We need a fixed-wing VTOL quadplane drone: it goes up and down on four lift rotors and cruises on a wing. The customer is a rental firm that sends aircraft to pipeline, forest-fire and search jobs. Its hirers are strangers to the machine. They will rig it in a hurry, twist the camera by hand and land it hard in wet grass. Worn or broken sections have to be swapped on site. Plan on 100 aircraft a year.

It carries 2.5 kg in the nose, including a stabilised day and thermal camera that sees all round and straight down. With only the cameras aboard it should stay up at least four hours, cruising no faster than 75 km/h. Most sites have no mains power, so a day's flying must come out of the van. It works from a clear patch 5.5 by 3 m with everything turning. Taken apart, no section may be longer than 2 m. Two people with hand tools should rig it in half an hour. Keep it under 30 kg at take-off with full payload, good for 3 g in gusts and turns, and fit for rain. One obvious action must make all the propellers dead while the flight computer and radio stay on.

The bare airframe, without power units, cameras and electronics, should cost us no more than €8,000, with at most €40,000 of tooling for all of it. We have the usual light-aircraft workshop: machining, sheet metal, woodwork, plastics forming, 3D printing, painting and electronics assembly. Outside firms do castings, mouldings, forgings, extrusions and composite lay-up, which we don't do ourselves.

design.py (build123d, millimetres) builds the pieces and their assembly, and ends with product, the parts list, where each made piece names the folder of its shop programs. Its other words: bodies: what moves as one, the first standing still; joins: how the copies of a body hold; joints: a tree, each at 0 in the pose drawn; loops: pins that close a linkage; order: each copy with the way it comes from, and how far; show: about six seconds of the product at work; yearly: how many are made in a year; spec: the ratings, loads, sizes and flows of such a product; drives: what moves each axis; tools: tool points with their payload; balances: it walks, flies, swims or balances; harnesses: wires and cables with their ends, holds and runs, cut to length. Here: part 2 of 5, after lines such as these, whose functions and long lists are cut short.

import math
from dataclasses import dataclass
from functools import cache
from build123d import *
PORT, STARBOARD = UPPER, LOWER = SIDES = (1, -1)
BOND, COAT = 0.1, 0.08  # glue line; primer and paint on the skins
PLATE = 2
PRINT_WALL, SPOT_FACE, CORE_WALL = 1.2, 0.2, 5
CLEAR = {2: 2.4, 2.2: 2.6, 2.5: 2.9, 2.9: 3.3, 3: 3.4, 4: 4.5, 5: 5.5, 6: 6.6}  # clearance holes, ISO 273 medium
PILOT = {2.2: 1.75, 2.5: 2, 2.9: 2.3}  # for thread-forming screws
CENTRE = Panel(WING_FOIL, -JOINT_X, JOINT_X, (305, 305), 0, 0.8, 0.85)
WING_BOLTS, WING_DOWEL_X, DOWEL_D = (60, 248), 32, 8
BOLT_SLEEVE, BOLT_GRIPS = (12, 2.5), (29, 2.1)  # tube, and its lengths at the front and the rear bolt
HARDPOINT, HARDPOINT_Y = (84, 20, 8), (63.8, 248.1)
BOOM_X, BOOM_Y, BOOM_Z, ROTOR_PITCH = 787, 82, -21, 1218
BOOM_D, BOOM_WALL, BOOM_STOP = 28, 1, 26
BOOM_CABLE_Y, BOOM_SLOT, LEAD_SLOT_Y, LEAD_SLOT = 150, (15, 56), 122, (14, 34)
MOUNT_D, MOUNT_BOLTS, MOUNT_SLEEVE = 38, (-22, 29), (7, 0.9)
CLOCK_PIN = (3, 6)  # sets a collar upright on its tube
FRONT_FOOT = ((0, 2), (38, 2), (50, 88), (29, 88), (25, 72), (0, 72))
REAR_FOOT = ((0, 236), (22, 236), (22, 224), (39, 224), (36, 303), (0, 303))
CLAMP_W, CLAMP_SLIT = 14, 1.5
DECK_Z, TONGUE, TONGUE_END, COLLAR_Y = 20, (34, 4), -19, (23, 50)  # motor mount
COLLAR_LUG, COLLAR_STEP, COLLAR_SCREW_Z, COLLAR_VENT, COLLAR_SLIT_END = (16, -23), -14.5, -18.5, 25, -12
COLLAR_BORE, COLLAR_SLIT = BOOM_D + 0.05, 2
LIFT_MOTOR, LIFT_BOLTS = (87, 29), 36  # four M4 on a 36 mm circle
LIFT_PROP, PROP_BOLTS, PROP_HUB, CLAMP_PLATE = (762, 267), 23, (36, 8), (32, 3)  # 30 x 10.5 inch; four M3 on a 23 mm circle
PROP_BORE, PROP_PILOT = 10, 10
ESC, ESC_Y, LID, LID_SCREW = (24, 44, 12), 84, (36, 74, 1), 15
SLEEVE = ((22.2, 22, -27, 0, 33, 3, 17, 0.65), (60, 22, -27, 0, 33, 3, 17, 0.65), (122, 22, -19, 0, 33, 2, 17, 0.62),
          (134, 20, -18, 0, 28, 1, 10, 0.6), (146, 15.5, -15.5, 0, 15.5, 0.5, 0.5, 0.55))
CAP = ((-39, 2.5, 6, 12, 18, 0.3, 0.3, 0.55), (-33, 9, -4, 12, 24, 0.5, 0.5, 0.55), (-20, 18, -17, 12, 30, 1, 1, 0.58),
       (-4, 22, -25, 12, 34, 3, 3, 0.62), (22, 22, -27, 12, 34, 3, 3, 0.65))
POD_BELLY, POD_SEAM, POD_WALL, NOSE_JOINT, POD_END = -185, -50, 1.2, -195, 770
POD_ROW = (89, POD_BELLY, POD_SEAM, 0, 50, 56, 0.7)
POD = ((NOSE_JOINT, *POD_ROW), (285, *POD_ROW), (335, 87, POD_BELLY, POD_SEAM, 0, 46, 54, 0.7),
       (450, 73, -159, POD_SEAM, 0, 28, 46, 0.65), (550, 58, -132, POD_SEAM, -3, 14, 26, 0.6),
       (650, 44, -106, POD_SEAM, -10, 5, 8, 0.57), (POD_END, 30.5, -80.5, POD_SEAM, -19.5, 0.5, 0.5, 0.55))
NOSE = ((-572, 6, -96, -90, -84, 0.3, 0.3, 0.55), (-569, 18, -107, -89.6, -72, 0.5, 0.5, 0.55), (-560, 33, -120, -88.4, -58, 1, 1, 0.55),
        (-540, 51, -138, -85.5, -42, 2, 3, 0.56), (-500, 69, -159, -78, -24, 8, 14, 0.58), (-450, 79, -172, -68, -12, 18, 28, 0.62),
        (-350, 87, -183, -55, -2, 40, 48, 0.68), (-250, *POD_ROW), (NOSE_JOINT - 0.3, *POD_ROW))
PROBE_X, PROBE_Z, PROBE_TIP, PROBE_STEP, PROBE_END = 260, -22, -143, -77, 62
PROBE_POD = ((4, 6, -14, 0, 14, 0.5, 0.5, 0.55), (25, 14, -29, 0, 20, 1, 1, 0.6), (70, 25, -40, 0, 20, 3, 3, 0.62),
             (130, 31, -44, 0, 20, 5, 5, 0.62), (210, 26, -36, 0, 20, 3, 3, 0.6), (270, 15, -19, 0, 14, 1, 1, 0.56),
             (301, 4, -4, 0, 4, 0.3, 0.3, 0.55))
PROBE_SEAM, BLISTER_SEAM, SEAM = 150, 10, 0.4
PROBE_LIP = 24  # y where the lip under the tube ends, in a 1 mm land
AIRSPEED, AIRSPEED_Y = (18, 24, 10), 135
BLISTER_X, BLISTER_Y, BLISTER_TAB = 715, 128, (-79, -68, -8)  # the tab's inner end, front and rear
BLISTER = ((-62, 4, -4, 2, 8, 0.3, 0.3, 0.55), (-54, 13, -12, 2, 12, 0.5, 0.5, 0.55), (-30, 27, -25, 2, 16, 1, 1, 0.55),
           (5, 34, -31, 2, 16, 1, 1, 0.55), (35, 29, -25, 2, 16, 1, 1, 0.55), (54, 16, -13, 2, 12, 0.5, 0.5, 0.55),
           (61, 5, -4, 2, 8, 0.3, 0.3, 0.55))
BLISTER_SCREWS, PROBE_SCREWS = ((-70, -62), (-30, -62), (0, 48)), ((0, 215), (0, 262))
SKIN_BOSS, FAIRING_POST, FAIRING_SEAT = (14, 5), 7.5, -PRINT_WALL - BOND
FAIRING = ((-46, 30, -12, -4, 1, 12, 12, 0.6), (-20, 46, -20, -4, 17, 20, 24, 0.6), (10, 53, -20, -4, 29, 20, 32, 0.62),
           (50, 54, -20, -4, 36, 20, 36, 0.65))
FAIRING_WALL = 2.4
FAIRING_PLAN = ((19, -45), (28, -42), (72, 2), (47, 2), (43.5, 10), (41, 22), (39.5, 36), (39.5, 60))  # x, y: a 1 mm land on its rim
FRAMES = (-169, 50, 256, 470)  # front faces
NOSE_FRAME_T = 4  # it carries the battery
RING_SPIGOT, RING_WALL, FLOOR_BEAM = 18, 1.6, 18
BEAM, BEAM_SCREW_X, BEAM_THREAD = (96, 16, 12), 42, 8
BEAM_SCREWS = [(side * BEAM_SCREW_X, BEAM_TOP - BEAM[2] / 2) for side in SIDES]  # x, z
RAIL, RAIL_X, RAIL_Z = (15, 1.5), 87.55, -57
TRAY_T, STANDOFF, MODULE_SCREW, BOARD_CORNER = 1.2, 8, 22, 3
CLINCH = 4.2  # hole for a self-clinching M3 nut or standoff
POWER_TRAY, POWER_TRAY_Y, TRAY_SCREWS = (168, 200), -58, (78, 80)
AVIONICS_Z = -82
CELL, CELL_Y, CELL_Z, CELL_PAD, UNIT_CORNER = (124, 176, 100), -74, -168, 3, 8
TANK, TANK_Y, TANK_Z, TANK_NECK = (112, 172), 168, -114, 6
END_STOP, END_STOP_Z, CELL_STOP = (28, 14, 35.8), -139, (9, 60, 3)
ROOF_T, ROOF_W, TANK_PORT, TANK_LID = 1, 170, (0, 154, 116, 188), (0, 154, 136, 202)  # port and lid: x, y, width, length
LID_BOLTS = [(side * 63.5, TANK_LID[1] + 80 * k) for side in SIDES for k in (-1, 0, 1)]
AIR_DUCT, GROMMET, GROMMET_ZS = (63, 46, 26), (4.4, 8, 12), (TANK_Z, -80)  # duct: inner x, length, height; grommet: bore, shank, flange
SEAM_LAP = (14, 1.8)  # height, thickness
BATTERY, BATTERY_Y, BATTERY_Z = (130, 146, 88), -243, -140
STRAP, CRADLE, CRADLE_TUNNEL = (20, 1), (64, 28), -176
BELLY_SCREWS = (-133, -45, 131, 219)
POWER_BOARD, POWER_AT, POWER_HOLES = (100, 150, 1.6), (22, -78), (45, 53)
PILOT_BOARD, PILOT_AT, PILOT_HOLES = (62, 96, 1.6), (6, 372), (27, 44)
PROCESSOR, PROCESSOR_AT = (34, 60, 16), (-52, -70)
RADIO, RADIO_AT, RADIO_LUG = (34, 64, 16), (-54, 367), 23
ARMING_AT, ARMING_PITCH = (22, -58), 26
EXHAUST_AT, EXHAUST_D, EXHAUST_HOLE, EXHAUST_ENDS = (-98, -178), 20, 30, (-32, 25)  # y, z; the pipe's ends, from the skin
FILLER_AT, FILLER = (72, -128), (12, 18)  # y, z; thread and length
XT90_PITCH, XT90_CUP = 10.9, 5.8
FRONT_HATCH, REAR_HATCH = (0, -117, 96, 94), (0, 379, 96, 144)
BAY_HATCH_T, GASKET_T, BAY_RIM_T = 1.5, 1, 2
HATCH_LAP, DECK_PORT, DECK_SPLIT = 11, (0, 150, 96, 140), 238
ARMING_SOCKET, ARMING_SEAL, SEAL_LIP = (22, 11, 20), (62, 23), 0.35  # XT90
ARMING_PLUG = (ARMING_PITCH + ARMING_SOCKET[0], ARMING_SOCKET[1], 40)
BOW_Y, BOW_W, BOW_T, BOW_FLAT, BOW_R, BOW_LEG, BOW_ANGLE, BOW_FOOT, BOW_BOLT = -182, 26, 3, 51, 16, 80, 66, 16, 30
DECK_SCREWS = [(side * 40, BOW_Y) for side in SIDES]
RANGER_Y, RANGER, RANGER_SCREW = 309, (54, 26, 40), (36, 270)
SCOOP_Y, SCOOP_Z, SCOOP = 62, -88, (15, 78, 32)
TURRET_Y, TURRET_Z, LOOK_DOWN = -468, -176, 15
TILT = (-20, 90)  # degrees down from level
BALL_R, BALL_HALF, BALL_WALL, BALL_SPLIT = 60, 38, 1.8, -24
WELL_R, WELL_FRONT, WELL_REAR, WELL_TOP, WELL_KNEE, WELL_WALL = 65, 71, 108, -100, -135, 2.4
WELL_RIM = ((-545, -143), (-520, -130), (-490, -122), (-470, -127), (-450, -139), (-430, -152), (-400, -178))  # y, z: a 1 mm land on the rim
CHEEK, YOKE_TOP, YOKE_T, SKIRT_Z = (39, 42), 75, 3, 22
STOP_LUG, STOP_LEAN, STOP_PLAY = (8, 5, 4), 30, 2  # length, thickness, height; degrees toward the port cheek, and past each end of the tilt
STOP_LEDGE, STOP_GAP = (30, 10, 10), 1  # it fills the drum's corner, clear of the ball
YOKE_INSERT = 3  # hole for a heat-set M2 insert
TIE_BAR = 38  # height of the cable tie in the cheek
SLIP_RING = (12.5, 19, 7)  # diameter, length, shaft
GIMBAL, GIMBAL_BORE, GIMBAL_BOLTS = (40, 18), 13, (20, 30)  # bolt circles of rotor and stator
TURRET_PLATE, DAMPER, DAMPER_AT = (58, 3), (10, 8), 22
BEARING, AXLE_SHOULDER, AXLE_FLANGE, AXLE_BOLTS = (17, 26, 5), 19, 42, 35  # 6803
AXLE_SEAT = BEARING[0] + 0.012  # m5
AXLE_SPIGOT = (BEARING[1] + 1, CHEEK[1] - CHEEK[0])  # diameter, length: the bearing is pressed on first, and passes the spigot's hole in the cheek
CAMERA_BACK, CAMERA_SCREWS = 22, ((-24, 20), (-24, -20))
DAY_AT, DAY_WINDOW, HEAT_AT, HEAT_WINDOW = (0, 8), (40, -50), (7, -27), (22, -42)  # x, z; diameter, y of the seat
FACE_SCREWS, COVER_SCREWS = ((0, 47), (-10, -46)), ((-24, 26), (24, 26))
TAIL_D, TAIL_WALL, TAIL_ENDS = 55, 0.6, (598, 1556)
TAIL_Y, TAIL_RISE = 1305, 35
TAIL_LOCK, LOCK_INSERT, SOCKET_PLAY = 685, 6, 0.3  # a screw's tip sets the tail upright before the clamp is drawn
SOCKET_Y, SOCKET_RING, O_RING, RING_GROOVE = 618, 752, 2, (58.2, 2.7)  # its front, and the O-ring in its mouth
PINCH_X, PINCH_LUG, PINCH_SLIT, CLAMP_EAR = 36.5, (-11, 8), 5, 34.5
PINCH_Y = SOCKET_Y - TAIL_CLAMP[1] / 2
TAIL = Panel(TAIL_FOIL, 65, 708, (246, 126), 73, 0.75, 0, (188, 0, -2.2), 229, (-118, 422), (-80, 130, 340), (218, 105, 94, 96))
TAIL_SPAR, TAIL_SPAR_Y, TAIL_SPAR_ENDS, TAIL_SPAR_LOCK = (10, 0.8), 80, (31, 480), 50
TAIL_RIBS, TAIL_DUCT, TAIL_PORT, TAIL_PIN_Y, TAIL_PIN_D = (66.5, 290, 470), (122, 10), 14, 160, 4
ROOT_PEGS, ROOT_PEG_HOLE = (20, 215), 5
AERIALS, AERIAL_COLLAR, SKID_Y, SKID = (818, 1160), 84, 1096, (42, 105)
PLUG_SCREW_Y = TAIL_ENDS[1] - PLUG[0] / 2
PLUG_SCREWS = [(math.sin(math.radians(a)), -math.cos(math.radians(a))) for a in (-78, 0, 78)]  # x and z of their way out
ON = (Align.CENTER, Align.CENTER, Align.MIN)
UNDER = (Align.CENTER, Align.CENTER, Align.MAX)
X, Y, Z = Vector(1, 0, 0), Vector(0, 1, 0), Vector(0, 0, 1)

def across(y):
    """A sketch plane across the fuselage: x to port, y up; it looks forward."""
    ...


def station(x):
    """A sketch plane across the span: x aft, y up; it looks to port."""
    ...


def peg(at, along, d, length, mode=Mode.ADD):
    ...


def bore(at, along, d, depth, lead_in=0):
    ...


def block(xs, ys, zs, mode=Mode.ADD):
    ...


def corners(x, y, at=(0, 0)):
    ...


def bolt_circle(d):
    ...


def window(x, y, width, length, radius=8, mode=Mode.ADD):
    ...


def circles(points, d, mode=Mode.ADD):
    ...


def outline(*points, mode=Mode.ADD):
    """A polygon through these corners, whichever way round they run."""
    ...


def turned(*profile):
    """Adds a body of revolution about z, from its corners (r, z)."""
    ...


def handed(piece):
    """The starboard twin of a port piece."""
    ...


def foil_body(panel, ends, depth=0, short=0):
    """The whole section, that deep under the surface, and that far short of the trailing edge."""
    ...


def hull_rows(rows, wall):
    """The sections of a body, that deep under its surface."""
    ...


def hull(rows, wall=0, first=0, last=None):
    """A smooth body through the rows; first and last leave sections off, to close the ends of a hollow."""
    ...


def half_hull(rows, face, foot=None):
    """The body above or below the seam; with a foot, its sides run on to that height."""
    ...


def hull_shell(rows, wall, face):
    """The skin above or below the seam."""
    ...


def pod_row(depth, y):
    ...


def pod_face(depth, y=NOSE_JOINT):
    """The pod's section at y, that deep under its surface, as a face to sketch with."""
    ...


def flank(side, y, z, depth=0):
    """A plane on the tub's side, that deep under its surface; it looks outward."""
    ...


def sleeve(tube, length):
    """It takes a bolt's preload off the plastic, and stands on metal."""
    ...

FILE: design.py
def make_tail_root():
    """A saddle on the boom, set level by two pegs, with two hollow stubs, which take the panels' spars and pins."""
    seat, depth = TAIL_D / 2 + BOND, TAIL.start - TAIL_SPAR_ENDS[0]
    with BuildPart() as stub:
        add(foil_body(TAIL, (20, TAIL.start)))
        with BuildPart(mode=Mode.SUBTRACT):
            add(foil_body(TAIL, (10, TAIL.start + 1), 1, 14))
            block((0, 100), (TAIL_SPAR_Y - 7, TAIL_SPAR_Y + 7), (-20, 20), Mode.SUBTRACT)
            block((TAIL.start - 14, 100), (TAIL_PIN_Y - 4, TAIL_PIN_Y + 4), (-20, 20), Mode.SUBTRACT)
        bore((TAIL.start, TAIL_SPAR_Y, 0), -X, TAIL_SPAR[0] + 2 * BOND, depth, 0.6)
        bore((TAIL.start, TAIL_PIN_Y, 0), -X, TAIL_PIN_D + 2 * BOND, 15, 0.5)
        bore((TAIL_SPAR_LOCK, TAIL_SPAR_Y, 0), Z, PILOT[2.2], 20)
        bore((TAIL_SPAR_LOCK, TAIL_SPAR_Y, 10), Z, 5, 20)
    with BuildPart() as root:
        peg((0, 0, 0), Y, 2 * (seat + PRINT_WALL), TAIL.chords[0])
        block((-50, 50), (-1, 300), (-50, 0), Mode.SUBTRACT)
        add(Rot(0, -TAIL_RISE, 0) * stub.part)
        add(Rot(0, TAIL_RISE, 0) * handed(stub.part))
        block((-36, 36), (TAIL_SPAR_Y + 4, TAIL_SPAR_Y + 9), (26, 36))
        for side in SIDES:
            way = (Rot(0, -side * TAIL_RISE, 0) * Pos(side, 0, 0)).position
            bore((0, TAIL_DUCT[0], 0), way, TAIL_PORT, 34)
            bore(way * TAIL_SPAR_ENDS[0] + Y * TAIL_SPAR_Y, way, TAIL_SPAR[0] + 2 * BOND, depth - 1)
        bore((0, -1, 0), Y, 2 * seat, 300)
        for y in ROOT_PEGS:
            peg((0, y, seat + 0.5), -Z, ROOT_PEG_HOLE - 2 * BOND, 2.5)
    return root.part


def wing_body(x):
    """The centre wing round x, with a glue line on it, for what is shaped to fit against it."""
    return foil_body(CENTRE, (x - 100, x + 100), -BOND - COAT)


def parted(piece, y, end, gap=SEAM):
    """What lies before (-1) or behind (+1) a seam at y."""
    with BuildPart() as half:
        add(piece)
        split(bisect_by=Plane((0, y + end * gap / 2, 0), z_dir=Y * end))
    return half.part


def fairing_screw_holes(points):
    for x, y in points:
        bore((x, y, FAIRING_SEAT), Z, CLEAR[2.2], 5)
        bore((x, y, FAIRING_SEAT), -Z, 5, 50)


def make_skin_boss():
    """Bonded inside the wing's skin, for a fairing's screw."""
    with BuildPart() as boss:
        Cylinder(SKIN_BOSS[0] / 2, SKIN_BOSS[1], align=ON)
        bore((0, 0, 0), Z, PILOT[2.2], SKIN_BOSS[1])
    return boss.part


@cache
def probe_shell():
    """A hollow fairing with a socket for the pitot tube and a shelf for its sensor."""
    with BuildPart() as pod:
        add(hull(PROBE_POD))
        with BuildPart(mode=Mode.SUBTRACT):
            add(hull(PROBE_POD, PRINT_WALL, 1, -1))
            block((-7, 7), (0, PROBE_END - 10), (-60, PROBE_Z + 7), Mode.SUBTRACT)
            block((-4, 4), (AIRSPEED_Y - 10, AIRSPEED_Y + 10), (-60, PROBE_Z - AIRSPEED[2] / 2), Mode.SUBTRACT)
            for x, y in PROBE_SCREWS:
                bore((x, y, 30), -Z, FAIRING_POST, 90)
        fairing_screw_holes(PROBE_SCREWS)
        block((-50, 50), (0, 50), (8, 50), Mode.SUBTRACT)
        block((-50, 50), (45, 320), (0, 50), Mode.SUBTRACT)
        add(parted(Pos(0, -2.5) * wing_body(0), 60, -1), mode=Mode.SUBTRACT)
        bore((0, 0, PROBE_Z), Y, 10 + 2 * BOND, PROBE_END)
        block((-50, 50), (0, PROBE_LIP), (-60, PROBE_Z), Mode.SUBTRACT)
    return pod.part


def make_probe_pod():
    return parted(probe_shell(), PROBE_SEAM, -1)


def make_probe_tail():
    return parted(probe_shell(), PROBE_SEAM, 1)


@cache
def blister_shell():
    """It covers the lift boom's plugs."""
    with BuildPart() as blister:
        add(hull(BLISTER))
        with BuildSketch(Plane.XY.offset(-PRINT_WALL - BOND)):
            window(BLISTER_TAB[0] / 2 + 12, sum(BLISTER_TAB[1:]) / 2, 24 - BLISTER_TAB[0], BLISTER_TAB[2] - BLISTER_TAB[1], 6)
        extrude(amount=2 * PRINT_WALL)
        with BuildPart(mode=Mode.SUBTRACT):
            add(hull(BLISTER, PRINT_WALL, 1, -1))
            bore((*BLISTER_SCREWS[-1], 30), -Z, FAIRING_POST, 90)
        split(bisect_by=Plane.XY, keep=Keep.BOTTOM)
        fairing_screw_holes(BLISTER_SCREWS)
    return blister.part


def make_port_blister():
    return parted(blister_shell(), BLISTER_SEAM, -1, BOND)


def make_blister_tail():
    return parted(blister_shell(), BLISTER_SEAM, 1, BOND)


def make_starboard_blister():
    return handed(make_port_blister())


def make_wing_fairing():
    """It leads the pod's back up onto the wing."""
    with BuildPart() as fairing:
        add(hull(FAIRING))
        add(hull(FAIRING, FAIRING_WALL, 1, -1), mode=Mode.SUBTRACT)
        split(bisect_by=Plane.XY.offset(0.3), keep=Keep.TOP)
        block((-60, 60), (1, 60), (0, 10), Mode.SUBTRACT)
        add(wing_body(0), mode=Mode.SUBTRACT)
        with BuildSketch():
            outline(*((side * x, y) for side in SIDES for x, y in FAIRING_PLAN[::side]))
        extrude(amount=50, mode=Mode.INTERSECT)
    return fairing.part


# ---------------------------------------------------------------- lift booms

BOOM_LENGTH = ROTOR_PITCH - 2 * BOOM_STOP
BOOM_SLOTS = ((BOOM_CABLE_Y - BOOM_Y, BOOM_SLOT), *((end * (ROTOR_PITCH / 2 - LEAD_SLOT_Y), LEAD_SLOT) for end in SIDES))
COLLAR_SCREW_Y, MOUNT_PIN_Y, CLOCK_HOLE = (BOOM_STOP + COLLAR_Y[1]) / 2, REAR_FOOT[-1][1] - 12, CLOCK_PIN[0] + BOND
BOOM_CROSS_HOLES = (MOUNT_PIN_Y - BOOM_Y, *(end * (ROTOR_PITCH / 2 - COLLAR_SCREW_Y) for end in SIDES))  # they set both motors square to the wing


def make_lift_boom():
    with BuildPart() as boom:
        with BuildSketch(across(0)):
            Circle(BOOM_D / 2)
            Circle(BOOM_D / 2 - BOOM_WALL, mode=Mode.SUBTRACT)
        extrude(amount=BOOM_LENGTH / 2, both=True)
        with BuildSketch():
            for y, (width, length) in BOOM_SLOTS:
                with Locations((0, y)):
                    SlotOverall(length, width, rotation=90)
        extrude(amount=BOOM_D, mode=Mode.SUBTRACT)
        for y in BOOM_CROSS_HOLES:
            bore((-BOOM_D, y, 0), X, CLOCK_HOLE, 2 * BOOM_D)
    return boom.part


CLAMP_Z = BOOM_Z - MOUNT_D / 2 - 4
MOUNT_SPANS = ((FRONT_FOOT[0][1], FRONT_FOOT[-1][1]), (REAR_FOOT[0][1], REAR_FOOT[-1][1]))
FOOT_T = 7


@cache
def boom_mount(k):
    """A slit collar with a foot that is bolted under the wing on both sides of the tube; 0 is the front one."""
    (front, rear), y = MOUNT_SPANS[k], HARDPOINT_Y[k]
    middle = (front + rear) / 2
    with BuildPart() as mount:
        peg((0, front, BOOM_Z), Y, MOUNT_D, rear - front)
        block((-13, 16), (front, rear), (BOOM_Z, 0))
        with BuildSketch(Plane.XY.offset(-FOOT_T)) as foot:
            outline(*(FRONT_FOOT, REAR_FOOT)[k])
            fillet(foot.vertices().filter_by_position(Axis.X, 28, 60), 3)
            window(MOUNT_BOLTS[0] / 2, y, 13 - MOUNT_BOLTS[0], 16, 6)
        extrude(amount=FOOT_T)
        block((-CLAMP_W / 2, CLAMP_W / 2), (middle - 14, middle + 14), (CLAMP_Z - 5, BOOM_Z))
        bore((0, front, BOOM_Z), Y, BOOM_D + 2 * BOND, rear - front, 0.6)
        block((-CLAMP_SLIT / 2, CLAMP_SLIT / 2), (0, 400), (-60, BOOM_Z), Mode.SUBTRACT)
        bore((-CLAMP_W, middle, CLAMP_Z), X, CLEAR[4], 2 * CLAMP_W)
        for x in MOUNT_BOLTS:
            bore((x, y, 0), -Z, MOUNT_SLEEVE[0] + BOND, FOOT_T)
            bore((x, y, -FOOT_T), -Z, 10.5, 40)
        if k:
            bore((0, MOUNT_PIN_Y, BOOM_Z), -X, CLOCK_HOLE, MOUNT_D)
        peg((0, y, 0), Z, 5.7, 6)
        chamfer(mount.edges().sort_by(Axis.Z)[-1], 0.8)
    return mount.part


def make_mount_sleeve():
    return sleeve(MOUNT_SLEEVE, FOOT_T + CENTRE.skin)


def make_port_front_mount():
    return boom_mount(0)


def make_port_rear_mount():
    return boom_mount(1)


def make_starboard_front_mount():
    return handed(boom_mount(0))


def make_starboard_rear_mount():
    return handed(boom_mount(1))


def make_boom_saddle():
    """Bonded round the tube's cable slot, it closes the way up into the wing and sets the mounts apart."""
    front, rear = MOUNT_SPANS[0][1] + 0.3, MOUNT_SPANS[1][0] - 0.3
    with BuildPart() as saddle:
        peg((0, front, BOOM_Z), Y, MOUNT_D - 3, rear - front)
        with BuildSketch(Plane.XY.offset(-0.3)):
            window(0, BOOM_CABLE_Y, 32, BOOM_SLOT[1] + 14, 14)
        extrude(amount=BOOM_Z)
        bore((0, front, BOOM_Z), Y, BOOM_D + 2 * BOND, rear - front, 0.6)
        with BuildSketch():
            window(0, BOOM_CABLE_Y, 24, BOOM_SLOT[1] + 2, 10)
        extrude(amount=BOOM_Z, mode=Mode.SUBTRACT)
    return saddle.part


def mount_plan():
    with BuildSketch() as plan:
        with Locations((0, TONGUE_END)):
            Rectangle(TONGUE[0], COLLAR_Y[1] - TONGUE_END, align=(Align.CENTER, Align.MIN))
        fillet(plan.vertices().group_by(Axis.Y)[0], 6)
    return plan.sketch


def make_motor_mount():
    """A slit collar on the tube's end, clocked and kept by a cross screw, with a tongue that the motor stands on."""
    with BuildPart() as mount:
        with BuildSketch(Plane.XY.offset(DECK_Z)):
            add(mount_plan())
        extrude(amount=COLLAR_LUG[1] - DECK_Z)
        block((-30, 30), (-30, COLLAR_Y[0]), (-30, DECK_Z - TONGUE[1]), Mode.SUBTRACT)
        for side in SIDES:
            block((side * COLLAR_LUG[0] / 2, side * 30), (0, 60), (-30, COLLAR_STEP), Mode.SUBTRACT)
        bore((0, COLLAR_Y[1], 0), -Y, COLLAR_BORE, COLLAR_Y[1] - BOOM_STOP, 0.5)
        block((-COLLAR_SLIT / 2, COLLAR_SLIT / 2), (0, 60), (-30, COLLAR_SLIT_END), Mode.SUBTRACT)
        bore((0, COLLAR_Y[1], 0), -Y, COLLAR_VENT, COLLAR_Y[1] - COLLAR_Y[0])
        bore((0, COLLAR_SCREW_Y, COLLAR_SCREW_Z), X, CLEAR[4], 20)
        bore((0, COLLAR_SCREW_Y, COLLAR_SCREW_Z), -X, 4, 20)
        bore((0, COLLAR_SCREW_Y, 0), X, CLOCK_HOLE, 20)
        bore((0, COLLAR_SCREW_Y, 0), -X, 3, 20)
        for x, y in bolt_circle(LIFT_BOLTS):
            bore((x, y, DECK_Z), -Z, CLEAR[4], TONGUE[1])
        bore((0, 0, DECK_Z), -Z, 3, TONGUE[1])
    return mount.part


CAP_TOP = DECK_Z - TONGUE[1]


def make_boom_cap():
    with BuildPart() as cap:
        add(hull(CAP))
        with BuildPart(mode=Mode.SUBTRACT):
            add(Pos(0, 0.3) * hull(CAP, PRINT_WALL, 1))
            bore((0, 0, -40), Z, 9, 80)
        split(bisect_by=Plane.XY.offset(CAP_TOP), keep=Keep.BOTTOM)
        bore((0, 0, CAP_TOP), -Z, CLEAR[3], 5)
        bore((0, 0, CAP_TOP - 2.5), -Z, 6.5, 60)
    return cap.part


LID_Z = SLEEVE[0][4] - SPOT_FACE
LID_SCREWS = [(side * LID_SCREW, ESC_Y) for side in SIDES]


def make_controller_sleeve():
    """It fairs the motor mount's collar; the speed controller lies on two bars under a window that leaves its pads open to the iron."""
    with BuildPart() as piece:
        add(hull(SLEEVE))
        with BuildPart(mode=Mode.SUBTRACT):
            add(Pos(0, -0.3) * hull(SLEEVE, PRINT_WALL, 0, -1))
            for x, y in LID_SCREWS:
                bore((x, y, LID_Z - 6), Z, 5.2, 10)
            for end in SIDES:
                block((-30, 30), (ESC_Y + end * 9, ESC_Y + end * 15), (LID_Z - ESC[2] - 2, LID_Z - ESC[2]), Mode.SUBTRACT)
            block((-30, 30), (COLLAR_Y[1], COLLAR_Y[1] + 3), (-40, DECK_Z - 3), Mode.SUBTRACT)
        block((-30, 30), (0, LIFT_MOTOR[0] / 2 + 3), (DECK_Z - 0.5, 50), Mode.SUBTRACT)
        block((-30, 30), (0, 160), (LID_Z, 50), Mode.SUBTRACT)
        bore((0, COLLAR_Y[1] - 1, 0), Y, BOOM_D + 2 * BOND, 120)
        with BuildSketch(Plane.XY.offset(LID_Z + 1)):
            window(0, ESC_Y, ESC[0] + 0.6, LID[1] - 6, 2)
        extrude(amount=-4, mode=Mode.SUBTRACT)
        for x, y in LID_SCREWS:
            bore((x, y, LID_Z + 1), -Z, PILOT[2.2], 8)
        for z in (0, COLLAR_SCREW_Z):
            bore((0, COLLAR_SCREW_Y, z), X, 7.6, 30)
    return piece.part


def make_controller_lid():
    """The controller's heat spreader."""
    with BuildPart() as lid:
        with BuildSketch():
            RectangleRounded(*LID[:2], 3)
            circles([(x, y - ESC_Y) for x, y in LID_SCREWS], CLEAR[2.2], Mode.SUBTRACT)
        extrude(amount=LID[2])
    return lid.part


def make_clamp_plate():
    r, t = CLAMP_PLATE[0] / 2, CLAMP_PLATE[1]
    with BuildPart() as plate:
        turned((PROP_BORE / 2, 0), (r, 0), (r, t - 0.5), (r - 0.5, t), (PROP_BORE / 2, t))
        for x, y in bolt_circle(PROP_BOLTS):
            bore((x, y, 0), Z, CLEAR[3], t)
    return plate.part


# ---------------------------------------------------------------- pod

def bay_screws(hatch):
    x, y, width, length = hatch
    return corners(width / 2 - 7, length / 2 - 7, (x, y))


def pod_openings(face):
    """What is routed out of the deck or the tub, seen from above."""
    with BuildSketch() as openings:
        if face == UPPER:
            window(*DECK_PORT)
            for x, y, width, length in (FRONT_HATCH, REAR_HATCH):
                window(x, y, width - 2 * HATCH_LAP, length - 2 * HATCH_LAP, 12)
                circles(bay_screws((x, y, width, length)), CLEAR[4])
            window(*ARMING_AT, ARMING_PLUG[0] + 6, ARMING_PLUG[1] + 5, 3)
            circles([(0, y) for y in WING_BOLTS], BOLT_SLEEVE[0] + 0.5)
            circles([(side * WING_DOWEL_X, WING_BOLTS[0]) for side in SIDES], DOWEL_D + 0.5)
            circles([(0, TAIL_LOCK)], 10)
            circles(DECK_SCREWS, CLEAR[4])
        else:
            window(0, RANGER_Y, RANGER[0] + 3, RANGER[1] + 3, 11)
            circles([(side * BOW_BOLT, BOW_Y) for side in SIDES] + TANK_DRAINS, CLEAR[4])
            circles([(0, y) for y in BELLY_SCREWS] + [(side * RANGER_SCREW[0], RANGER_SCREW[1]) for side in SIDES], CLEAR[2.5])
    return openings.sketch


KEY_HOLE = 8  # over the tail clamp's screw


@cache
def whole_deck():
    with BuildPart() as deck:
        add(hull_shell(POD, POD_WALL, UPPER))
        split(bisect_by=Plane.XY.offset(POD_SEAM + BOND))
        extrude(pod_openings(UPPER), 60, both=True, mode=Mode.SUBTRACT)
        bore((PINCH_X, PINCH_Y, 0), -Z, KEY_HOLE, 50)
    return deck.part


def make_pod_deck():
    return parted(whole_deck(), DECK_SPLIT, 1)


def make_front_deck():
    """Held by two screws and by the wing, which sits on it; power tray, fuel cell and tank come out under it."""
    return parted(whole_deck(), DECK_SPLIT, -1)


def make_arming_seal():
    """Its lip closes round the arming plug, and keeps rain off the power board."""
    with BuildPart() as seal:
        with BuildSketch():
            RectangleRounded(*ARMING_SEAL, 4)
            RectangleRounded(*(size - 2 * SEAL_LIP for size in ARMING_PLUG[:2]), 2 - SEAL_LIP, mode=Mode.SUBTRACT)
        extrude(amount=-GASKET_T)
    return seal.part


EXHAUST, FILLER_SEAT = flank(PORT, *EXHAUST_AT), flank(STARBOARD, *FILLER_AT)
TANK_VENTS = ((104, -140, 8), (244, -160, 14))  # y, z, diameter: the tank's bay is swept overboard
TANK_DRAINS = [(side * 44, FRAMES[2] - 6) for side in SIDES]  # at its lowest point on the ground
SIDE_HOLES = (*((flank(side, y, z), d) for side in SIDES for y, z, d in ((SCOOP_Y + 22, SCOOP_Z, 20), *TANK_VENTS)),
              (EXHAUST, EXHAUST_HOLE), (FILLER_SEAT, FILLER[0] + 0.2))


def make_pod_tub():
    with BuildPart() as tub:
        add(hull_shell(POD, POD_WALL, LOWER))
        split(bisect_by=Plane.XY.offset(POD_SEAM - BOND), keep=Keep.BOTTOM)
        extrude(pod_openings(LOWER), POD_BELLY - 5, mode=Mode.SUBTRACT)
        for seat, d in SIDE_HOLES:
            bore(seat.origin + seat.z_dir, -seat.z_dir, d, 10)
    return tub.part


def rail_notches():
    for side in SIDES:
        window(side * (RAIL_X + 2), RAIL_Z + RAIL[0] / 2, 2 * RAIL[0] + 6, RAIL[0] + 2 * BOND, 1.6, Mode.SUBTRACT)


def pod_frame(k, *openings, firewall=False, wing_seat=False, thickness=PLATE):
    """Openings are (x, z, width, height, radius)."""
    with BuildPart() as frame:
        with BuildSketch(across(0)):
            add(pod_face(POD_WALL + BOND, FRAMES[k] + thickness))
            for opening in openings:
                window(*opening, mode=Mode.SUBTRACT)
            if firewall:
                rail_notches()
                circles([(0, z) for z in GROMMET_ZS], GROMMET[1] + BOND, Mode.SUBTRACT)
            if wing_seat:
                circles(BEAM_SCREWS, CLEAR[3], Mode.SUBTRACT)
        extrude(amount=-thickness)
    return frame.part


CHEEK_X, CHEEK_TABS, CHEEK_TAB = BATTERY[0] / 2 + 2.5, (-76, -134), 16  # the battery's shelf
HOOK_W, HOOK_DROP = 10, 10  # the tabs pass the nose frame and drop behind it
TRAY_TAB = 40
TRAY_SLOT = (0, AVIONICS_Z - TRAY_T + 1.7, TRAY_TAB + 4, 3.4, 1.6)


def make_nose_frame():
    slots = [(side * (CHEEK_X + 0.7), z + HOOK_DROP / 2, 3.4, CHEEK_TAB + HOOK_DROP + 4, 1.6) for side in SIDES for z in CHEEK_TABS]
    return pod_frame(0, (0, -34, 128, 44, 16), (0, -116, 104, 96, 20), *slots, thickness=NOSE_FRAME_T)


FRONT_OPENING, REAR_OPENING = ((0, -35, width, 34, 14) for width in (124, 148))  # under them, the wing frames are the firewalls of the tank's bay


def make_front_wing_frame():
    ducts = [(side * (AIR_DUCT[0] + 10), SCOOP_Z, 17, AIR_DUCT[2] - 3, 3) for side in SIDES]
    return pod_frame(1, FRONT_OPENING, *ducts, firewall=True, wing_seat=True)


def make_rear_wing_frame():
    return pod_frame(2, REAR_OPENING, wing_seat=True)


def make_cone_frame():
    laps = [(side * pod_row(POD_WALL + BOND, FRAMES[3] + PLATE)[1], POD_SEAM, 2 * SEAM_LAP[1] + 2, SEAM_LAP[0] + 4, 1.6) for side in SIDES]
    return pod_frame(3, (0, -45, 104, 60, 24), (0, -114, 70, 44, 20), TRAY_SLOT, *laps)


def seam_lap(front, rear):
    """The plan of a strip inside the port seam, and of all that lies outside it."""
    with BuildSketch(Plane.XY.offset(POD_SEAM)) as plan:
        with BuildLine():
            edge = Spline(*((half - SEAM_LAP[1], y) for y, half, *_ in hull_rows(POD, POD_WALL + BOND)))
            Polyline(edge @ 1, (100, POD_END), (100, NOSE_JOINT), edge @ 0)
        make_face()
        outline((0, front), (95, front), (95, rear), (0, rear), mode=Mode.INTERSECT)
    return plan.sketch


STRIP_ENDS = (FRAMES[2] + PLATE + BOND, SOCKET_Y - BOND)


@cache
def make_port_seam_strip():
    """It laps the seam of tub and deck from the rail's end to the tail socket."""
    with BuildPart() as strip:
        block((0, 100), STRIP_ENDS, [POD_SEAM + face * SEAM_LAP[0] / 2 for face in SIDES])
        add(hull(POD, POD_WALL + BOND), mode=Mode.INTERSECT)
        add(hull(POD, POD_WALL + BOND + SEAM_LAP[1]), mode=Mode.SUBTRACT)
    return strip.part


def make_starboard_seam_strip():
    return handed(make_port_seam_strip())


@cache
def make_port_air_duct():
    """It leads a scoop's air past the tank's bay, through the firewall to the fuel cell."""
    (inner, length, height), front = AIR_DUCT, FRAMES[1] + PLATE + BOND
    with BuildPart() as duct:
        with BuildSketch(across(front)):
            add(pod_face(POD_WALL + BOND))
            window(inner + 20, SCOOP_Z, 40, height, 4, Mode.INTERSECT)
        extrude(amount=-length)
        with BuildSketch(across(front)):
            window(inner + 20, SCOOP_Z, 40 - 2 * PRINT_WALL, height - 2 * PRINT_WALL, 4 - PRINT_WALL)
        extrude(amount=PRINT_WALL - length, mode=Mode.SUBTRACT)
    return duct.part


def make_starboard_air_duct():
    return handed(make_port_air_duct())


def make_tank_roof():
    """Sealed to the rails and both firewalls, it shuts the propane off from all that is hot or live; the tank tilts out through its port."""
    front, rear = FRAMES[1] + PLATE + BOND, FRAMES[2] - BOND
    with BuildPart() as roof:
        with BuildSketch():
            window(0, (front + rear) / 2, ROOF_W, rear - front, 1)
            window(*TANK_PORT, 16, Mode.SUBTRACT)
            circles(LID_BOLTS, CLINCH, Mode.SUBTRACT)
        extrude(amount=ROOF_T)
    return roof.part


def tank_plate(thickness, ring):
    with BuildPart() as plate:
        with BuildSketch():
            window(*TANK_LID, 12)
            if ring:
                window(*TANK_PORT, 16, Mode.SUBTRACT)
            circles(LID_BOLTS, CLEAR[3], Mode.SUBTRACT)
        extrude(amount=thickness)
    return plate.part


def make_tank_lid():
    return tank_plate(ROOF_T, False)


def make_tank_gasket():
    return tank_plate(GASKET_T, True)


RAIL_ENDS = (FRAMES[0] + NOSE_FRAME_T, FRAMES[2])


def make_seam_rail():
    """It laps the seam of tub and deck from inside, and carries the power tray."""
    leg, wall = RAIL
    with BuildPart() as rail:
        with BuildSketch(across(0)):
            outline((0, 0), (leg, 0), (leg, wall), (wall, wall), (wall, leg), (0, leg))
        extrude(amount=(RAIL_ENDS[1] - RAIL_ENDS[0]) / 2, both=True)
        for y in RAIL_HOLES:
            bore((RAIL_X - TRAY_SCREWS[0], y, 0), Z, CLINCH, wall)
    return rail.part


RAIL_HOLES = [end * (TRAY_SCREWS[1] * k + POWER_TRAY_Y - sum(RAIL_ENDS) / 2) for end in SIDES for k in SIDES]


def make_wing_beam():
    """The wing seat: one M6 bolt, and two reamed holes, which in the front beam take the 8 mm dowels. It is bonded and screwed to its frame."""
    with BuildPart() as beam:
        Box(*BEAM, align=UNDER)
        bore((0, 0, 0), -Z, 6, BEAM[2])
        for side in SIDES:
            bore((side * WING_DOWEL_X, 0, 0), -Z, DOWEL_D + BOND, BEAM[2])
            for d, depth in ((3, BEAM_THREAD), (2.5, BEAM_THREAD + 2)):
                bore((side * BEAM_SCREW_X, -BEAM[1] / 2, -BEAM[2] / 2), Y, d, depth)
    return beam.part


NOSE_SCREW_Y = NOSE_JOINT - RING_SPIGOT / 2
NOSE_SCREWS = [Plane((side * 40, NOSE_SCREW_Y, z), z_dir=Z * way) for z, way in ((0, 1), (POD_BELLY, -1)) for side in SIDES]

def make_nose_ring():
    """Bonded into the pod's mouth: the nose's spigot, with inserts for the nose and the front deck, and a beam over the landing bow."""
    front, inner = NOSE_JOINT - RING_SPIGOT, POD_WALL + BOND + RING_WALL
    seats = [*NOSE_SCREWS, *(Plane((x, y, 0)) for x, y in DECK_SCREWS)]
    with BuildPart() as ring:
        with BuildSketch(across(front)):
            add(pod_face(POD_WALL + BOND))
        extrude(amount=front - FRAMES[0])
        chamfer(ring.faces().sort_by(Axis.Y)[0].edges(), 0.6)
        with BuildPart(mode=Mode.SUBTRACT):
            with BuildSketch(across(front)):
                add(pod_face(inner))
            extrude(amount=front - FRAMES[0])
            block((-POD_ROW[0], POD_ROW[0]), (BOW_Y - 7, BOW_Y + 7), (POD_BELLY, POD_BELLY + FLOOR_BEAM), Mode.SUBTRACT)
            for screw in seats:
                bore(screw.origin, -screw.z_dir, 11, 10)
        for screw in seats:
            bore(screw.origin, -screw.z_dir, 5, 12)
        for side in SIDES:
            bore((side * BOW_BOLT, BOW_Y, POD_BELLY), Z, 5, FLOOR_BEAM)
    return ring.part


def well_outline(wall, rear=WELL_REAR):
    """The recess round the turret; it is drawn out behind, to clear the view aft."""
    with BuildSketch() as egg:
        for length, keep in ((WELL_FRONT, Keep.TOP), (rear, Keep.BOTTOM)):
            with BuildSketch():
                with Locations((0, TURRET_Y)):
                    Ellipse(WELL_R + wall, length + wall)
                split(bisect_by=across(TURRET_Y), keep=keep)
    return egg.sketch


PLATE_TOP = YOKE_TOP + GIMBAL[1] + TURRET_PLATE[1]
DAMPER_TOP, DAMPERS = TURRET_Z + PLATE_TOP + DAMPER[1], corners(DAMPER_AT, DAMPER_AT, (0, TURRET_Y))


def nose_rows(wall):
    """The nose's sections, that deep under its surface, and on past its mouth."""
    rows, out = hull_rows(NOSE, 0), []
    for k, (y, half, low, seam, high, *rest) in enumerate(rows):
        a, b = rows[max(k - 1, 0)], rows[min(k + 1, len(rows) - 1)]
        slopes = [abs(b[i] - a[i]) / (b[0] - a[0]) for i in (1, 2, 4)]
        aft = wall * math.sin(math.atan(slopes[0]))
        inset = [wall * math.hypot(1, slope) - slope * aft for slope in slopes]
        out.append((y + aft, half - inset[0], low + inset[1], seam, high - inset[2], *rest))
    return [*out, (NOSE_JOINT + RING_SPIGOT, *out[-1][1:])]


def nose_holes(face):
    with BuildSketch() as holes:
        circles([tuple(screw.origin)[:2] for screw in NOSE_SCREWS[:2]], CLEAR[4])
        if face == UPPER:
            circles(DAMPERS, 6.5)
    return holes.sketch


def nose_half(face):
    with BuildPart() as half:
        add(half_hull(hull_rows(NOSE, 0), face))
        add(half_hull(nose_rows(POD_WALL), face, POD_SEAM - face * 60), mode=Mode.SUBTRACT)
        extrude(nose_holes(face), 200, both=True, mode=Mode.SUBTRACT)
        if face == LOWER:
            extrude(well_outline(WELL_WALL + BOND), 200, both=True, mode=Mode.SUBTRACT)
    return half.part


def make_nose_crown():
    return nose_half(UPPER)


def make_nose_chin():
    return nose_half(LOWER)


def make_turret_well():
    with BuildPart() as well:
        for wall, mode in ((WELL_WALL, Mode.ADD), (0, Mode.SUBTRACT)):
            levels = ((WELL_TOP, WELL_FRONT + 5), (WELL_KNEE, WELL_REAR), (POD_BELLY - 5, WELL_REAR))
            loft([Pos(0, 0, z) * well_outline(wall, rear) for z, rear in levels], ruled=True, mode=mode)
        add(hull(NOSE), mode=Mode.INTERSECT)
        with BuildSketch(Plane.YZ):
            with BuildLine():
                Spline(*WELL_RIM)
                Line(WELL_RIM[-1], WELL_RIM[0])
            make_face()
        extrude(amount=2 * WELL_R, both=True, mode=Mode.SUBTRACT)
    return well.part


def make_turret_bracket():
    """Bonded under the crown; the turret's four dampers hang from it."""
    with BuildPart() as bracket:
        with BuildSketch(Plane.XY.offset(DAMPER_TOP)):
            window(0, TURRET_Y, 2 * DAMPER_AT + 4, 2 * DAMPER_AT + 4, 2)
            window(0, TURRET_Y, 2 * DAMPER_AT - 4, 2 * DAMPER_AT - 4, 2, Mode.SUBTRACT)
            window(0, TURRET_Y + DAMPER_AT, 2 * DAMPER_AT, 6, 2, Mode.SUBTRACT)
            circles(DAMPERS, DAMPER[0] + 1)
        extrude(amount=-DAMPER_TOP)
        add(half_hull(nose_rows(POD_WALL + BOND), UPPER), mode=Mode.INTERSECT)
        for x, y in DAMPERS:
            bore((x, y, DAMPER_TOP), Z, CLEAR[3], 5)
            bore((x, y, DAMPER_TOP + 3), Z, 6.5, -DAMPER_TOP)
    return bracket.part


def make_landing_bow():
    """One strip, bent down at both ends and then hardened to a spring; the legs narrow to round feet."""
    with BuildPart() as bow:
        with BuildSketch(Plane.YZ) as section:
            Rectangle(BOW_W, BOW_T, align=(Align.CENTER, Align.MAX))
        extrude(amount=BOW_FLAT)
        knee = Vector(BOW_FLAT, 0, -BOW_T - BOW_R)
        revolve(Pos(BOW_FLAT, 0) * section.sketch, Axis(knee, Y), BOW_ANGLE)
        with BuildSketch(Plane(Pos(knee) * Rot(0, BOW_ANGLE, 0) * Pos(0, 0, BOW_R))):
            add(bow_leg())
        extrude(amount=BOW_T)
        bore((BOW_BOLT, 0, 0), -Z, CLEAR[4], BOW_T)
        mirror(about=Plane.YZ)
    return bow.part


def bow_leg():
    foot = BOW_LEG - BOW_FOOT / 2
    with BuildSketch() as leg:
        outline(*((x, side * w / 2) for side in SIDES for x, w in ((0, BOW_W), (12, BOW_W), (foot, BOW_FOOT))[::side]))
        circles([(foot, 0)], BOW_FOOT)
    return leg.sketch


@cache
def make_port_scoop():
    """Air for the fuel cell."""
    depth, length, height = SCOOP
    with BuildPart() as scoop:
        for wall, mode in ((0, Mode.ADD), (PRINT_WALL, Mode.SUBTRACT)):
            for y, size in ((-wall, 1), (length * 0.4, 0.93), (length - 6 * wall, 0.3 + 0.12 * bool(wall))):
                with BuildSketch(across(y)):
                    with Locations((-5, 0)):
                        Ellipse((depth + 3) * size - wall, height / 2 * size - wall)
            loft(mode=mode)
        with BuildSketch(across(-5)):
            with Locations((-POD_ROW[0], -SCOOP_Z)):
                add(pod_face(-BOND))
        extrude(amount=-length - 10, mode=Mode.SUBTRACT)
    return scoop.part


def make_starboard_scoop():
    return handed(make_port_scoop())


def bay_plate(hatch, thickness, hole, ring):
    x, y, width, length = hatch
    with BuildPart() as plate:
        with BuildSketch():
            RectangleRounded(width, length, 7)
            if ring:
                RectangleRounded(width - 2 * HATCH_LAP, length - 2 * HATCH_LAP, 12, mode=Mode.SUBTRACT)
            circles(bay_screws((0, 0, width, length)), hole, Mode.SUBTRACT)
        extrude(amount=thickness)
    return plate.part


def make_bay_hatch():
    return bay_plate(FRONT_HATCH, BAY_HATCH_T, CLEAR[3], False)


def make_bay_gasket():
    return bay_plate(FRONT_HATCH, GASKET_T, CLEAR[3], True)


def make_bay_rim():
    """A doubler under the deck, which carries the hatch's nuts."""
    return bay_plate(FRONT_HATCH, BAY_RIM_T, CLINCH, True)


def make_rear_hatch():
    """Under it a straight driver reaches every screw of the autopilot and the radio."""
    return bay_plate(REAR_HATCH, BAY_HATCH_T, CLEAR[3], False)


def make_rear_gasket():
    return bay_plate(REAR_HATCH, GASKET_T, CLEAR[3], True)


def make_rear_rim():
    return bay_plate(REAR_HATCH, BAY_RIM_T, CLINCH, True)


SHELF_FRONT = BATTERY_Y - BATTERY[1] / 2 - PLATE
BATTERY_STRAPS = (BATTERY_Y - 42, BATTERY_Y + 22)
SHELF_TABS = (SHELF_FRONT + 10, BATTERY_Y - 10, BATTERY_Y + 52)


def make_battery_shelf():
    with BuildPart() as shelf:
        with BuildSketch():
            with Locations((0, SHELF_FRONT)):
                Rectangle(BATTERY[0], FRAMES[0] - SHELF_FRONT, align=(Align.CENTER, Align.MIN))
            with Locations(*((0, y) for y in SHELF_TABS)):
                Rectangle(2 * CHEEK_X + PLATE, 12)
            for side in SIDES:
                window(side * 29, BATTERY_Y, 42, BATTERY[1] - 30, 12, Mode.SUBTRACT)
        extrude(amount=-PLATE)
    return shelf.part


def make_battery_cheek():
    back, low, throat = FRAMES[0], BATTERY_Z - 9, NOSE_FRAME_T + 2 * BOND
    with BuildPart() as cheek:
        with BuildSketch(Plane.YZ):
            outline((SHELF_FRONT - 4, low), (back, low), (back, CHEEK_TABS[0] + 14), (SHELF_FRONT - 4, BATTERY_Z + 24))
            for z in CHEEK_TABS:
                with Locations((back, z + CHEEK_TAB / 2)):
                    Rectangle(throat + HOOK_W, CHEEK_TAB + HOOK_DROP, align=(Align.MIN, Align.MAX))
                window(back + throat / 2, z - CHEEK_TAB / 2 - HOOK_DROP, throat, 2 * HOOK_DROP, 1.6, Mode.SUBTRACT)
            for y in SHELF_TABS:
                window(y, BATTERY_Z - PLATE + 1.7, 16, 3.4, 1.6, Mode.SUBTRACT)
            circles([(back - 34, -105)], 40, Mode.SUBTRACT)
        extrude(amount=PLATE / 2, both=True)
    return cheek.part


def make_battery_stop():
    with BuildPart() as stop:
        with BuildSketch(across(0)):
            Rectangle(2 * CHEEK_X - PLATE, 22, align=(Align.CENTER, Align.MIN))
        extrude(amount=-PLATE)
    return stop.part


CRADLE_FOOT = POD_BELLY + POD_WALL


def cradle(top, pockets):
    """A former bonded across the belly and located by a screw, with a tunnel for a strap."""
    with BuildPart() as piece:
        for depth, width, mode in ((0, CRADLE[1], Mode.ADD), (PRINT_WALL, STRAP[0] + 2, Mode.SUBTRACT)):
            with BuildSketch(across(0)):
                add(Pos(0, -CRADLE_FOOT) * pod_face(POD_WALL + BOND + depth))
            extrude(amount=width / 2, both=True, mode=mode)
        split(bisect_by=Plane.XY.offset(CELL_Z - CRADLE_FOOT - 1), keep=Keep.BOTTOM)
        with BuildSketch():
            RectangleRounded(*CRADLE, 2)
        extrude(amount=top - CRADLE_FOOT)
        block((-40, 40), (-STRAP[0] / 2 - 1, STRAP[0] / 2 + 1), (PRINT_WALL + BOND, CRADLE_TUNNEL - CRADLE_FOOT), Mode.SUBTRACT)
        peg((0, 0, 0), Z, 8, 5.8)
        bore((0, 0, 0), Z, PILOT[2.5], 6)
        for x in pockets:
            block((x - 9, x + 9), (-20, 20), (CRADLE_TUNNEL - CRADLE_FOOT + 2, CELL_Z - CRADLE_FOOT - 2), Mode.SUBTRACT)
    return piece.part


def make_cell_cradle():
    return cradle(CELL_Z, (-21, 0, 21))


def make_cell_pad():
    """It keeps the stack's heat and the airframe's shake apart."""
    with BuildPart() as pad:
        with BuildSketch():
            RectangleRounded(*CRADLE, 2)
        extrude(amount=CELL_PAD)
    return pad.part


def make_tank_cradle():
    with BuildPart() as piece:
        add(cradle(TANK_Z - TANK[0] / 2 + 9, (-21, 21)))
        bore((0, -20, TANK_Z - CRADLE_FOOT), Y, TANK[0], 40)
    return piece.part


def make_end_stop():
    """Bonded to the front firewall: one keeps the tank from sliding forward, one the fuel cell from sliding aft."""
    with BuildPart() as stop:
        with BuildSketch():
            RectangleRounded(*END_STOP[:2], 4)
            RectangleRounded(END_STOP[0] - 4, END_STOP[1] - 4, 2, mode=Mode.SUBTRACT)
        extrude(amount=END_STOP[2])
    return stop.part


def make_cell_stop():
    """It fills the gap between the fuel cell and the nose frame."""
    with BuildPart() as stop:
        with BuildSketch():
            RectangleRounded(*CELL_STOP[:2], 2)
        extrude(amount=CELL_STOP[2])
    return stop.part


def make_power_tray():
    with BuildPart() as tray:
        with BuildSketch():
            window(0, POWER_TRAY_Y, *POWER_TRAY, 4)
            circles(corners(*TRAY_SCREWS, (0, POWER_TRAY_Y)), CLEAR[3], Mode.SUBTRACT)
            circles(corners(*POWER_HOLES, POWER_AT), CLINCH, Mode.SUBTRACT)
            circles(module_screws(PROCESSOR_AT), CLEAR[3], Mode.SUBTRACT)
            for x in (-48, 0, 48):
                window(x, 21, 40, 32, 6, Mode.SUBTRACT)
                window(x, -142, 40, 18, 6, Mode.SUBTRACT)
            window(*POWER_AT, 70, 84, 8, Mode.SUBTRACT)
        extrude(amount=TRAY_T)
    return tray.part


def module_screws(at):
    return [(at[0], at[1] + end * MODULE_SCREW) for end in SIDES]


RADIO_SCREWS = module_screws((RADIO_AT[0] + RADIO_LUG, RADIO_AT[1]))


def make_avionics_tray():
    """Bonded to the tub and the frames on all four sides; it spreads the heat of the radio and the pusher's controller."""
    front, rear = FRAMES[2] + PLATE, FRAMES[3]
    wall = [flank(PORT, front + (rear - front) * k / 10, AVIONICS_Z - TRAY_T, POD_WALL + BOND).origin for k in range(11)]
    with BuildPart() as tray:
        with BuildSketch():
            outline(*((side * p.X, p.Y) for side in SIDES for p in wall[::side]))
            with Locations((0, rear)):
                Rectangle(TRAY_TAB, 4 * PLATE)
            circles(corners(*PILOT_HOLES, PILOT_AT) + RADIO_SCREWS, CLINCH, Mode.SUBTRACT)
            window(*PILOT_AT, 40, 74, 8, Mode.SUBTRACT)
            window(-20, 281, 40, 24, 8, Mode.SUBTRACT)
        extrude(amount=-TRAY_T)
    return tray.part


RANGER_FRONT, RANGER_Z = RANGER_Y - RANGER[1] / 2, POD_BELLY - 1
RANGER_BOLTS = [(side * 10, RANGER_Z + 22) for side in SIDES]  # x, z


def make_rangefinder_bracket():
    with BuildPart() as bracket:
        with BuildSketch():
            outline(*((side * x, y) for side in SIDES for x, y in ((41, RANGER_SCREW[1] - 6), (41, RANGER_SCREW[1] + 6), (17, RANGER_FRONT))[::side]))
        extrude(amount=2)
        block((-17, 17), (RANGER_FRONT - 3, RANGER_FRONT), (0, 26))
        for side in SIDES:
            peg((side * RANGER_SCREW[0], RANGER_SCREW[1], 0), Z, 7.5, 6)
            bore((side * RANGER_SCREW[0], RANGER_SCREW[1], 0), Z, PILOT[2.5], 6)
        for x, z in RANGER_BOLTS:
            bore((x, RANGER_FRONT, z - CRADLE_FOOT), -Y, CLEAR[3], 3)
    return bracket.part


def make_exhaust_pipe():
    """It throws the cell's exhaust, thinned with all its cooling air, down and out, 100 under the scoops."""
    with BuildPart() as pipe:
        with BuildSketch():
            Circle(EXHAUST_D / 2)
            Circle(EXHAUST_D / 2 - 0.5, mode=Mode.SUBTRACT)
        extrude(amount=EXHAUST_ENDS[1] - EXHAUST_ENDS[0])
    return pipe.part


def circuit_board(size, holes):
    with BuildPart() as board:
        with BuildSketch():
            RectangleRounded(*size[:2], BOARD_CORNER)
            circles(corners(*holes), 3.2, Mode.SUBTRACT)
        extrude(amount=size[2])
    return board.part


ARMING_SOCKETS = [(ARMING_AT[0] + side * ARMING_PITCH / 2, ARMING_AT[1]) for side in SIDES]


def make_power_board():
    with BuildPart() as board:
        add(circuit_board(POWER_BOARD, POWER_HOLES))
        for x, y in ARMING_SOCKETS:
            for side in SIDES:
                bore((x - POWER_AT[0] + side * XT90_PITCH / 2, y - POWER_AT[1], 0), Z, XT90_CUP, POWER_BOARD[2])
    return board.part


def make_autopilot_board():
    return circuit_board(PILOT_BOARD, PILOT_HOLES)


# ---------------------------------------------------------------- turret

def turret_body(wall):
    """A ball below, a drum above."""
    r = BALL_R - wall
    with BuildPart() as body:
        with BuildSketch(Plane.YZ):
            Circle(r)
            Rectangle(r, YOKE_TOP - (YOKE_T if wall else 0), align=(Align.MIN, Align.MIN))
            split(bisect_by=Plane.YZ)
        revolve(axis=Axis.Z)
    return body.part


AXLE_SCREWS = [(AXLE_BOLTS / 2 * math.sin(a), -AXLE_BOLTS / 2 * math.cos(a)) for a in (0, math.tau / 3, -math.tau / 3)]  # y, z


def stop_place(angle):
    """On the ball's surface, that far forward of its top."""
    return Rot(angle, 0, 0) * Rot(0, STOP_LEAN, 0) * Pos(0, 0, BALL_R)


def make_turret_yoke():
    """Two ledges in its drum stop the ball's lug, so that no hand can wind up the cameras' leads."""
    with BuildPart() as yoke:
        add(turret_body(0))
        block((-CHEEK[1], CHEEK[1]), (-70, 70), (-70, 90), Mode.INTERSECT)
        with BuildPart(mode=Mode.SUBTRACT):
            add(turret_body(PRINT_WALL))
            for end in SIDES:
                lug = stop_place(end * ((TILT[1] - TILT[0]) / 2 + STOP_PLAY))
                with Locations(lug * Pos(0, -end * (STOP_LUG[1] + STOP_LEDGE[1]) / 2, STOP_GAP)):
                    Box(*STOP_LEDGE, align=ON, mode=Mode.SUBTRACT)
            block((-70, 70), (-70, 70), (-70, SKIRT_Z))
            block((-CHEEK[0], CHEEK[0]), (-70, 70), (-70, 90), Mode.INTERSECT)
        bore((0, 0, YOKE_TOP), -Z, SLIP_RING[2] + BOND, YOKE_T, 0.5)
        for x, y in bolt_circle(GIMBAL_BOLTS[0]):
            bore((x, y, YOKE_TOP), -Z, CLEAR[2.5], YOKE_T)
        with BuildSketch(Plane.YZ):
            window(0, 60, 20, 20, 5)
            for side in SIDES:
                window(side * 3, TIE_BAR, 2, 5, 0.5)
            Circle(GIMBAL_BORE / 2 + 2)
            circles(COVER_SCREWS, YOKE_INSERT)
        extrude(amount=50, both=True, mode=Mode.SUBTRACT)
        with BuildSketch(Plane.YZ):
            window(0, 10, 9, 9, 2)  # for the tilt motor's plug
        extrude(amount=50, mode=Mode.SUBTRACT)
        for y, z in bolt_circle(GIMBAL_BOLTS[1]):
            bore((CHEEK[0], y, z), X, CLEAR[2.5], 10)
        bore((-CHEEK[1], 0, 0), X, AXLE_SPIGOT[0] + 2 * BOND, 10, 0.5)
        for y, z in AXLE_SCREWS:
            bore((-CHEEK[0], y, z), -X, YOKE_INSERT, 10)
    return yoke.part


def make_cheek_cover():
    with BuildPart() as cover:
        add(turret_body(0))
        with BuildPart(mode=Mode.SUBTRACT):
            add(turret_body(PRINT_WALL))
            for y, z in COVER_SCREWS:
                bore((0, y, z), X, 7.5, 70)
        split(bisect_by=station(CHEEK[1]))
        for y, z in COVER_SCREWS:
            bore((CHEEK[1], y, z), X, CLEAR[2], 5)
            bore((CHEEK[1] + 3, y, z), X, 5, 30)
    return cover.part


MOTOR_SEAT = CHEEK[0] - GIMBAL[1]


def ball(wall):
    with BuildPart() as body:
        Sphere(BALL_R - wall, rotation=(0, 90, 90))
        Box(2 * (BALL_HALF - wall), 130, 130, mode=Mode.INTERSECT)
    return body.part


def make_ball_body():
    """The tilt motor sits in a cup in its port wall, the bearing in its starboard wall."""
    with BuildPart() as body:
        add(ball(0))
        with Locations(stop_place(-sum(TILT) / 2)):
            Box(*STOP_LUG[:2], 2 * STOP_LUG[2])
        with BuildPart(mode=Mode.SUBTRACT):
            add(ball(BALL_WALL))
            bore((MOTOR_SEAT - YOKE_T, 0, 0), X, GIMBAL[0] + 5, 30)
            bore((BEARING[2] + 1.5 - BALL_HALF, 0, 0), -X, BEARING[1] + 6, 30)
            for x, z in CAMERA_SCREWS:
                bore((x, CAMERA_BACK + 2, z), Y, 8, 50)
            for x, z in FACE_SCREWS:
                block((x - 3, x + 3), (BALL_SPLIT - 1, BALL_SPLIT + 7), (z - math.copysign(3, z), 2 * z), Mode.SUBTRACT)
        split(bisect_by=across(BALL_SPLIT), keep=Keep.BOTTOM)
        bore((BALL_HALF, 0, 0), -X, GIMBAL[0] + 2, BALL_HALF - MOTOR_SEAT)
        for y, z in bolt_circle(GIMBAL_BOLTS[0]):
            bore((0, y, z), X, CLEAR[2.5], 30)
        bore((-BALL_HALF, 0, 0), X, BEARING[1] + BOND / 2, BEARING[2], 0.4)  # seat of the 6803, with retaining compound
        bore((0, 0, 0), -X, BEARING[1] - 1.2, 50)
        for x, z in CAMERA_SCREWS:
            bore((x, CAMERA_BACK + 2, z), Y, PILOT[2.9], 9)
        for x, z in FACE_SCREWS:
            bore((x, BALL_SPLIT, z), Y, PILOT[2.2], 7)
    return body.part


WINDOWS = ((DAY_AT, DAY_WINDOW), (HEAT_AT, HEAT_WINDOW))


def make_ball_face():
    with BuildPart() as face:
        add(ball(0))
        with BuildPart(mode=Mode.SUBTRACT):
            add(ball(BALL_WALL))
            for (x, z), (d, seat) in WINDOWS:
                bore((x, seat + 1.5, z), -Y, d + 4.4, 30)
            for x, z in FACE_SCREWS:
                bore((x, 0, z), -Y, 7.5, 70)
        split(bisect_by=across(BALL_SPLIT))
        for (x, z), (d, seat) in WINDOWS:
            bore((x, seat, z), -Y, d + 2, 30)
            bore((x, seat, z), Y, d - 5, 3)
        for x, z in FACE_SCREWS:
            bore((x, BALL_SPLIT, z), -Y, CLEAR[2.2], 5)
            bore((x, BALL_SPLIT - 1.5, z), -Y, 5, 40)
    return face.part


CAMERA_BOLTS = [(x + side * reach, z) for (x, z), reach in ((DAY_AT, 11), (HEAT_AT, 4)) for side in SIDES]


def make_camera_plate():
    with BuildPart() as plate:
        with BuildSketch(across(0)):
            window(-7, -4.5, 44, 61, 4)
            circles(CAMERA_SCREWS, CLEAR[2.9], Mode.SUBTRACT)
            circles(CAMERA_BOLTS, CLEAR[2.5], Mode.SUBTRACT)
        extrude(amount=-2)
    return plate.part


def make_tilt_axle():
    """Hollow for the cameras' leads; z runs inward from the cheek's outside."""
    shoulder, r = CHEEK[1] - BALL_HALF, AXLE_SEAT / 2
    end, spigot, step = shoulder + BEARING[2], AXLE_SPIGOT[0] / 2, AXLE_SPIGOT[1]
    with BuildPart() as axle:
        turned((GIMBAL_BORE / 2, -2), (AXLE_FLANGE / 2, -2), (AXLE_FLANGE / 2, 0), (spigot, 0), (spigot, step - 0.5), (spigot - 0.5, step),
               (AXLE_SHOULDER / 2, step), (AXLE_SHOULDER / 2, shoulder),
               (r, shoulder), (r, end - 0.5), (r - 0.5, end), (GIMBAL_BORE / 2, end))
        for y, z in AXLE_SCREWS:
            bore((y, z, 0), -Z, CLEAR[2], 2)
    return axle.part


def make_turret_plate():
    with BuildPart() as plate:
        with BuildSketch():
            RectangleRounded(TURRET_PLATE[0], TURRET_PLATE[0], 7)
            Circle(GIMBAL_BORE / 2, mode=Mode.SUBTRACT)
            circles(bolt_circle(GIMBAL_BOLTS[1]), 3, Mode.SUBTRACT)
            circles(corners(DAMPER_AT, DAMPER_AT), 3, Mode.SUBTRACT)
        extrude(amount=TURRET_PLATE[1])
    return plate.part


# ---------------------------------------------------------------- tail boom and pusher

TAIL_PORTS = [*((TAIL_Y + TAIL_DUCT[0], (Rot(0, -side * TAIL_RISE, 0) * Pos(side, 0, 0)).position, TAIL_PORT) for side in SIDES),
              *((y, -Z, 12) for y in AERIALS), (TAIL_LOCK, Z, 4.2), (SKID_Y, Z, CLOCK_HOLE), *((TAIL_Y + y, Z, ROOT_PEG_HOLE) for y in ROOT_PEGS),
              *((PLUG_SCREW_Y, Vector(x, 0, z), CLEAR[3]) for x, z in PLUG_SCREWS)]  # y, way out, diameter


def make_tail_boom():
    with BuildPart() as boom:
        with BuildSketch(across(0)):
            Circle(TAIL_D / 2)
            Circle(TAIL_D / 2 - TAIL_WALL, mode=Mode.SUBTRACT)
        extrude(amount=TAIL_ENDS[0] - TAIL_ENDS[1])
        for y, way, d in TAIL_PORTS:
            bore((0, y - TAIL_ENDS[0], 0), way, d, TAIL_D)
    return boom.part


LOCK_SEAT = TAIL_D / 2 + 0.3 + LOCK_INSERT
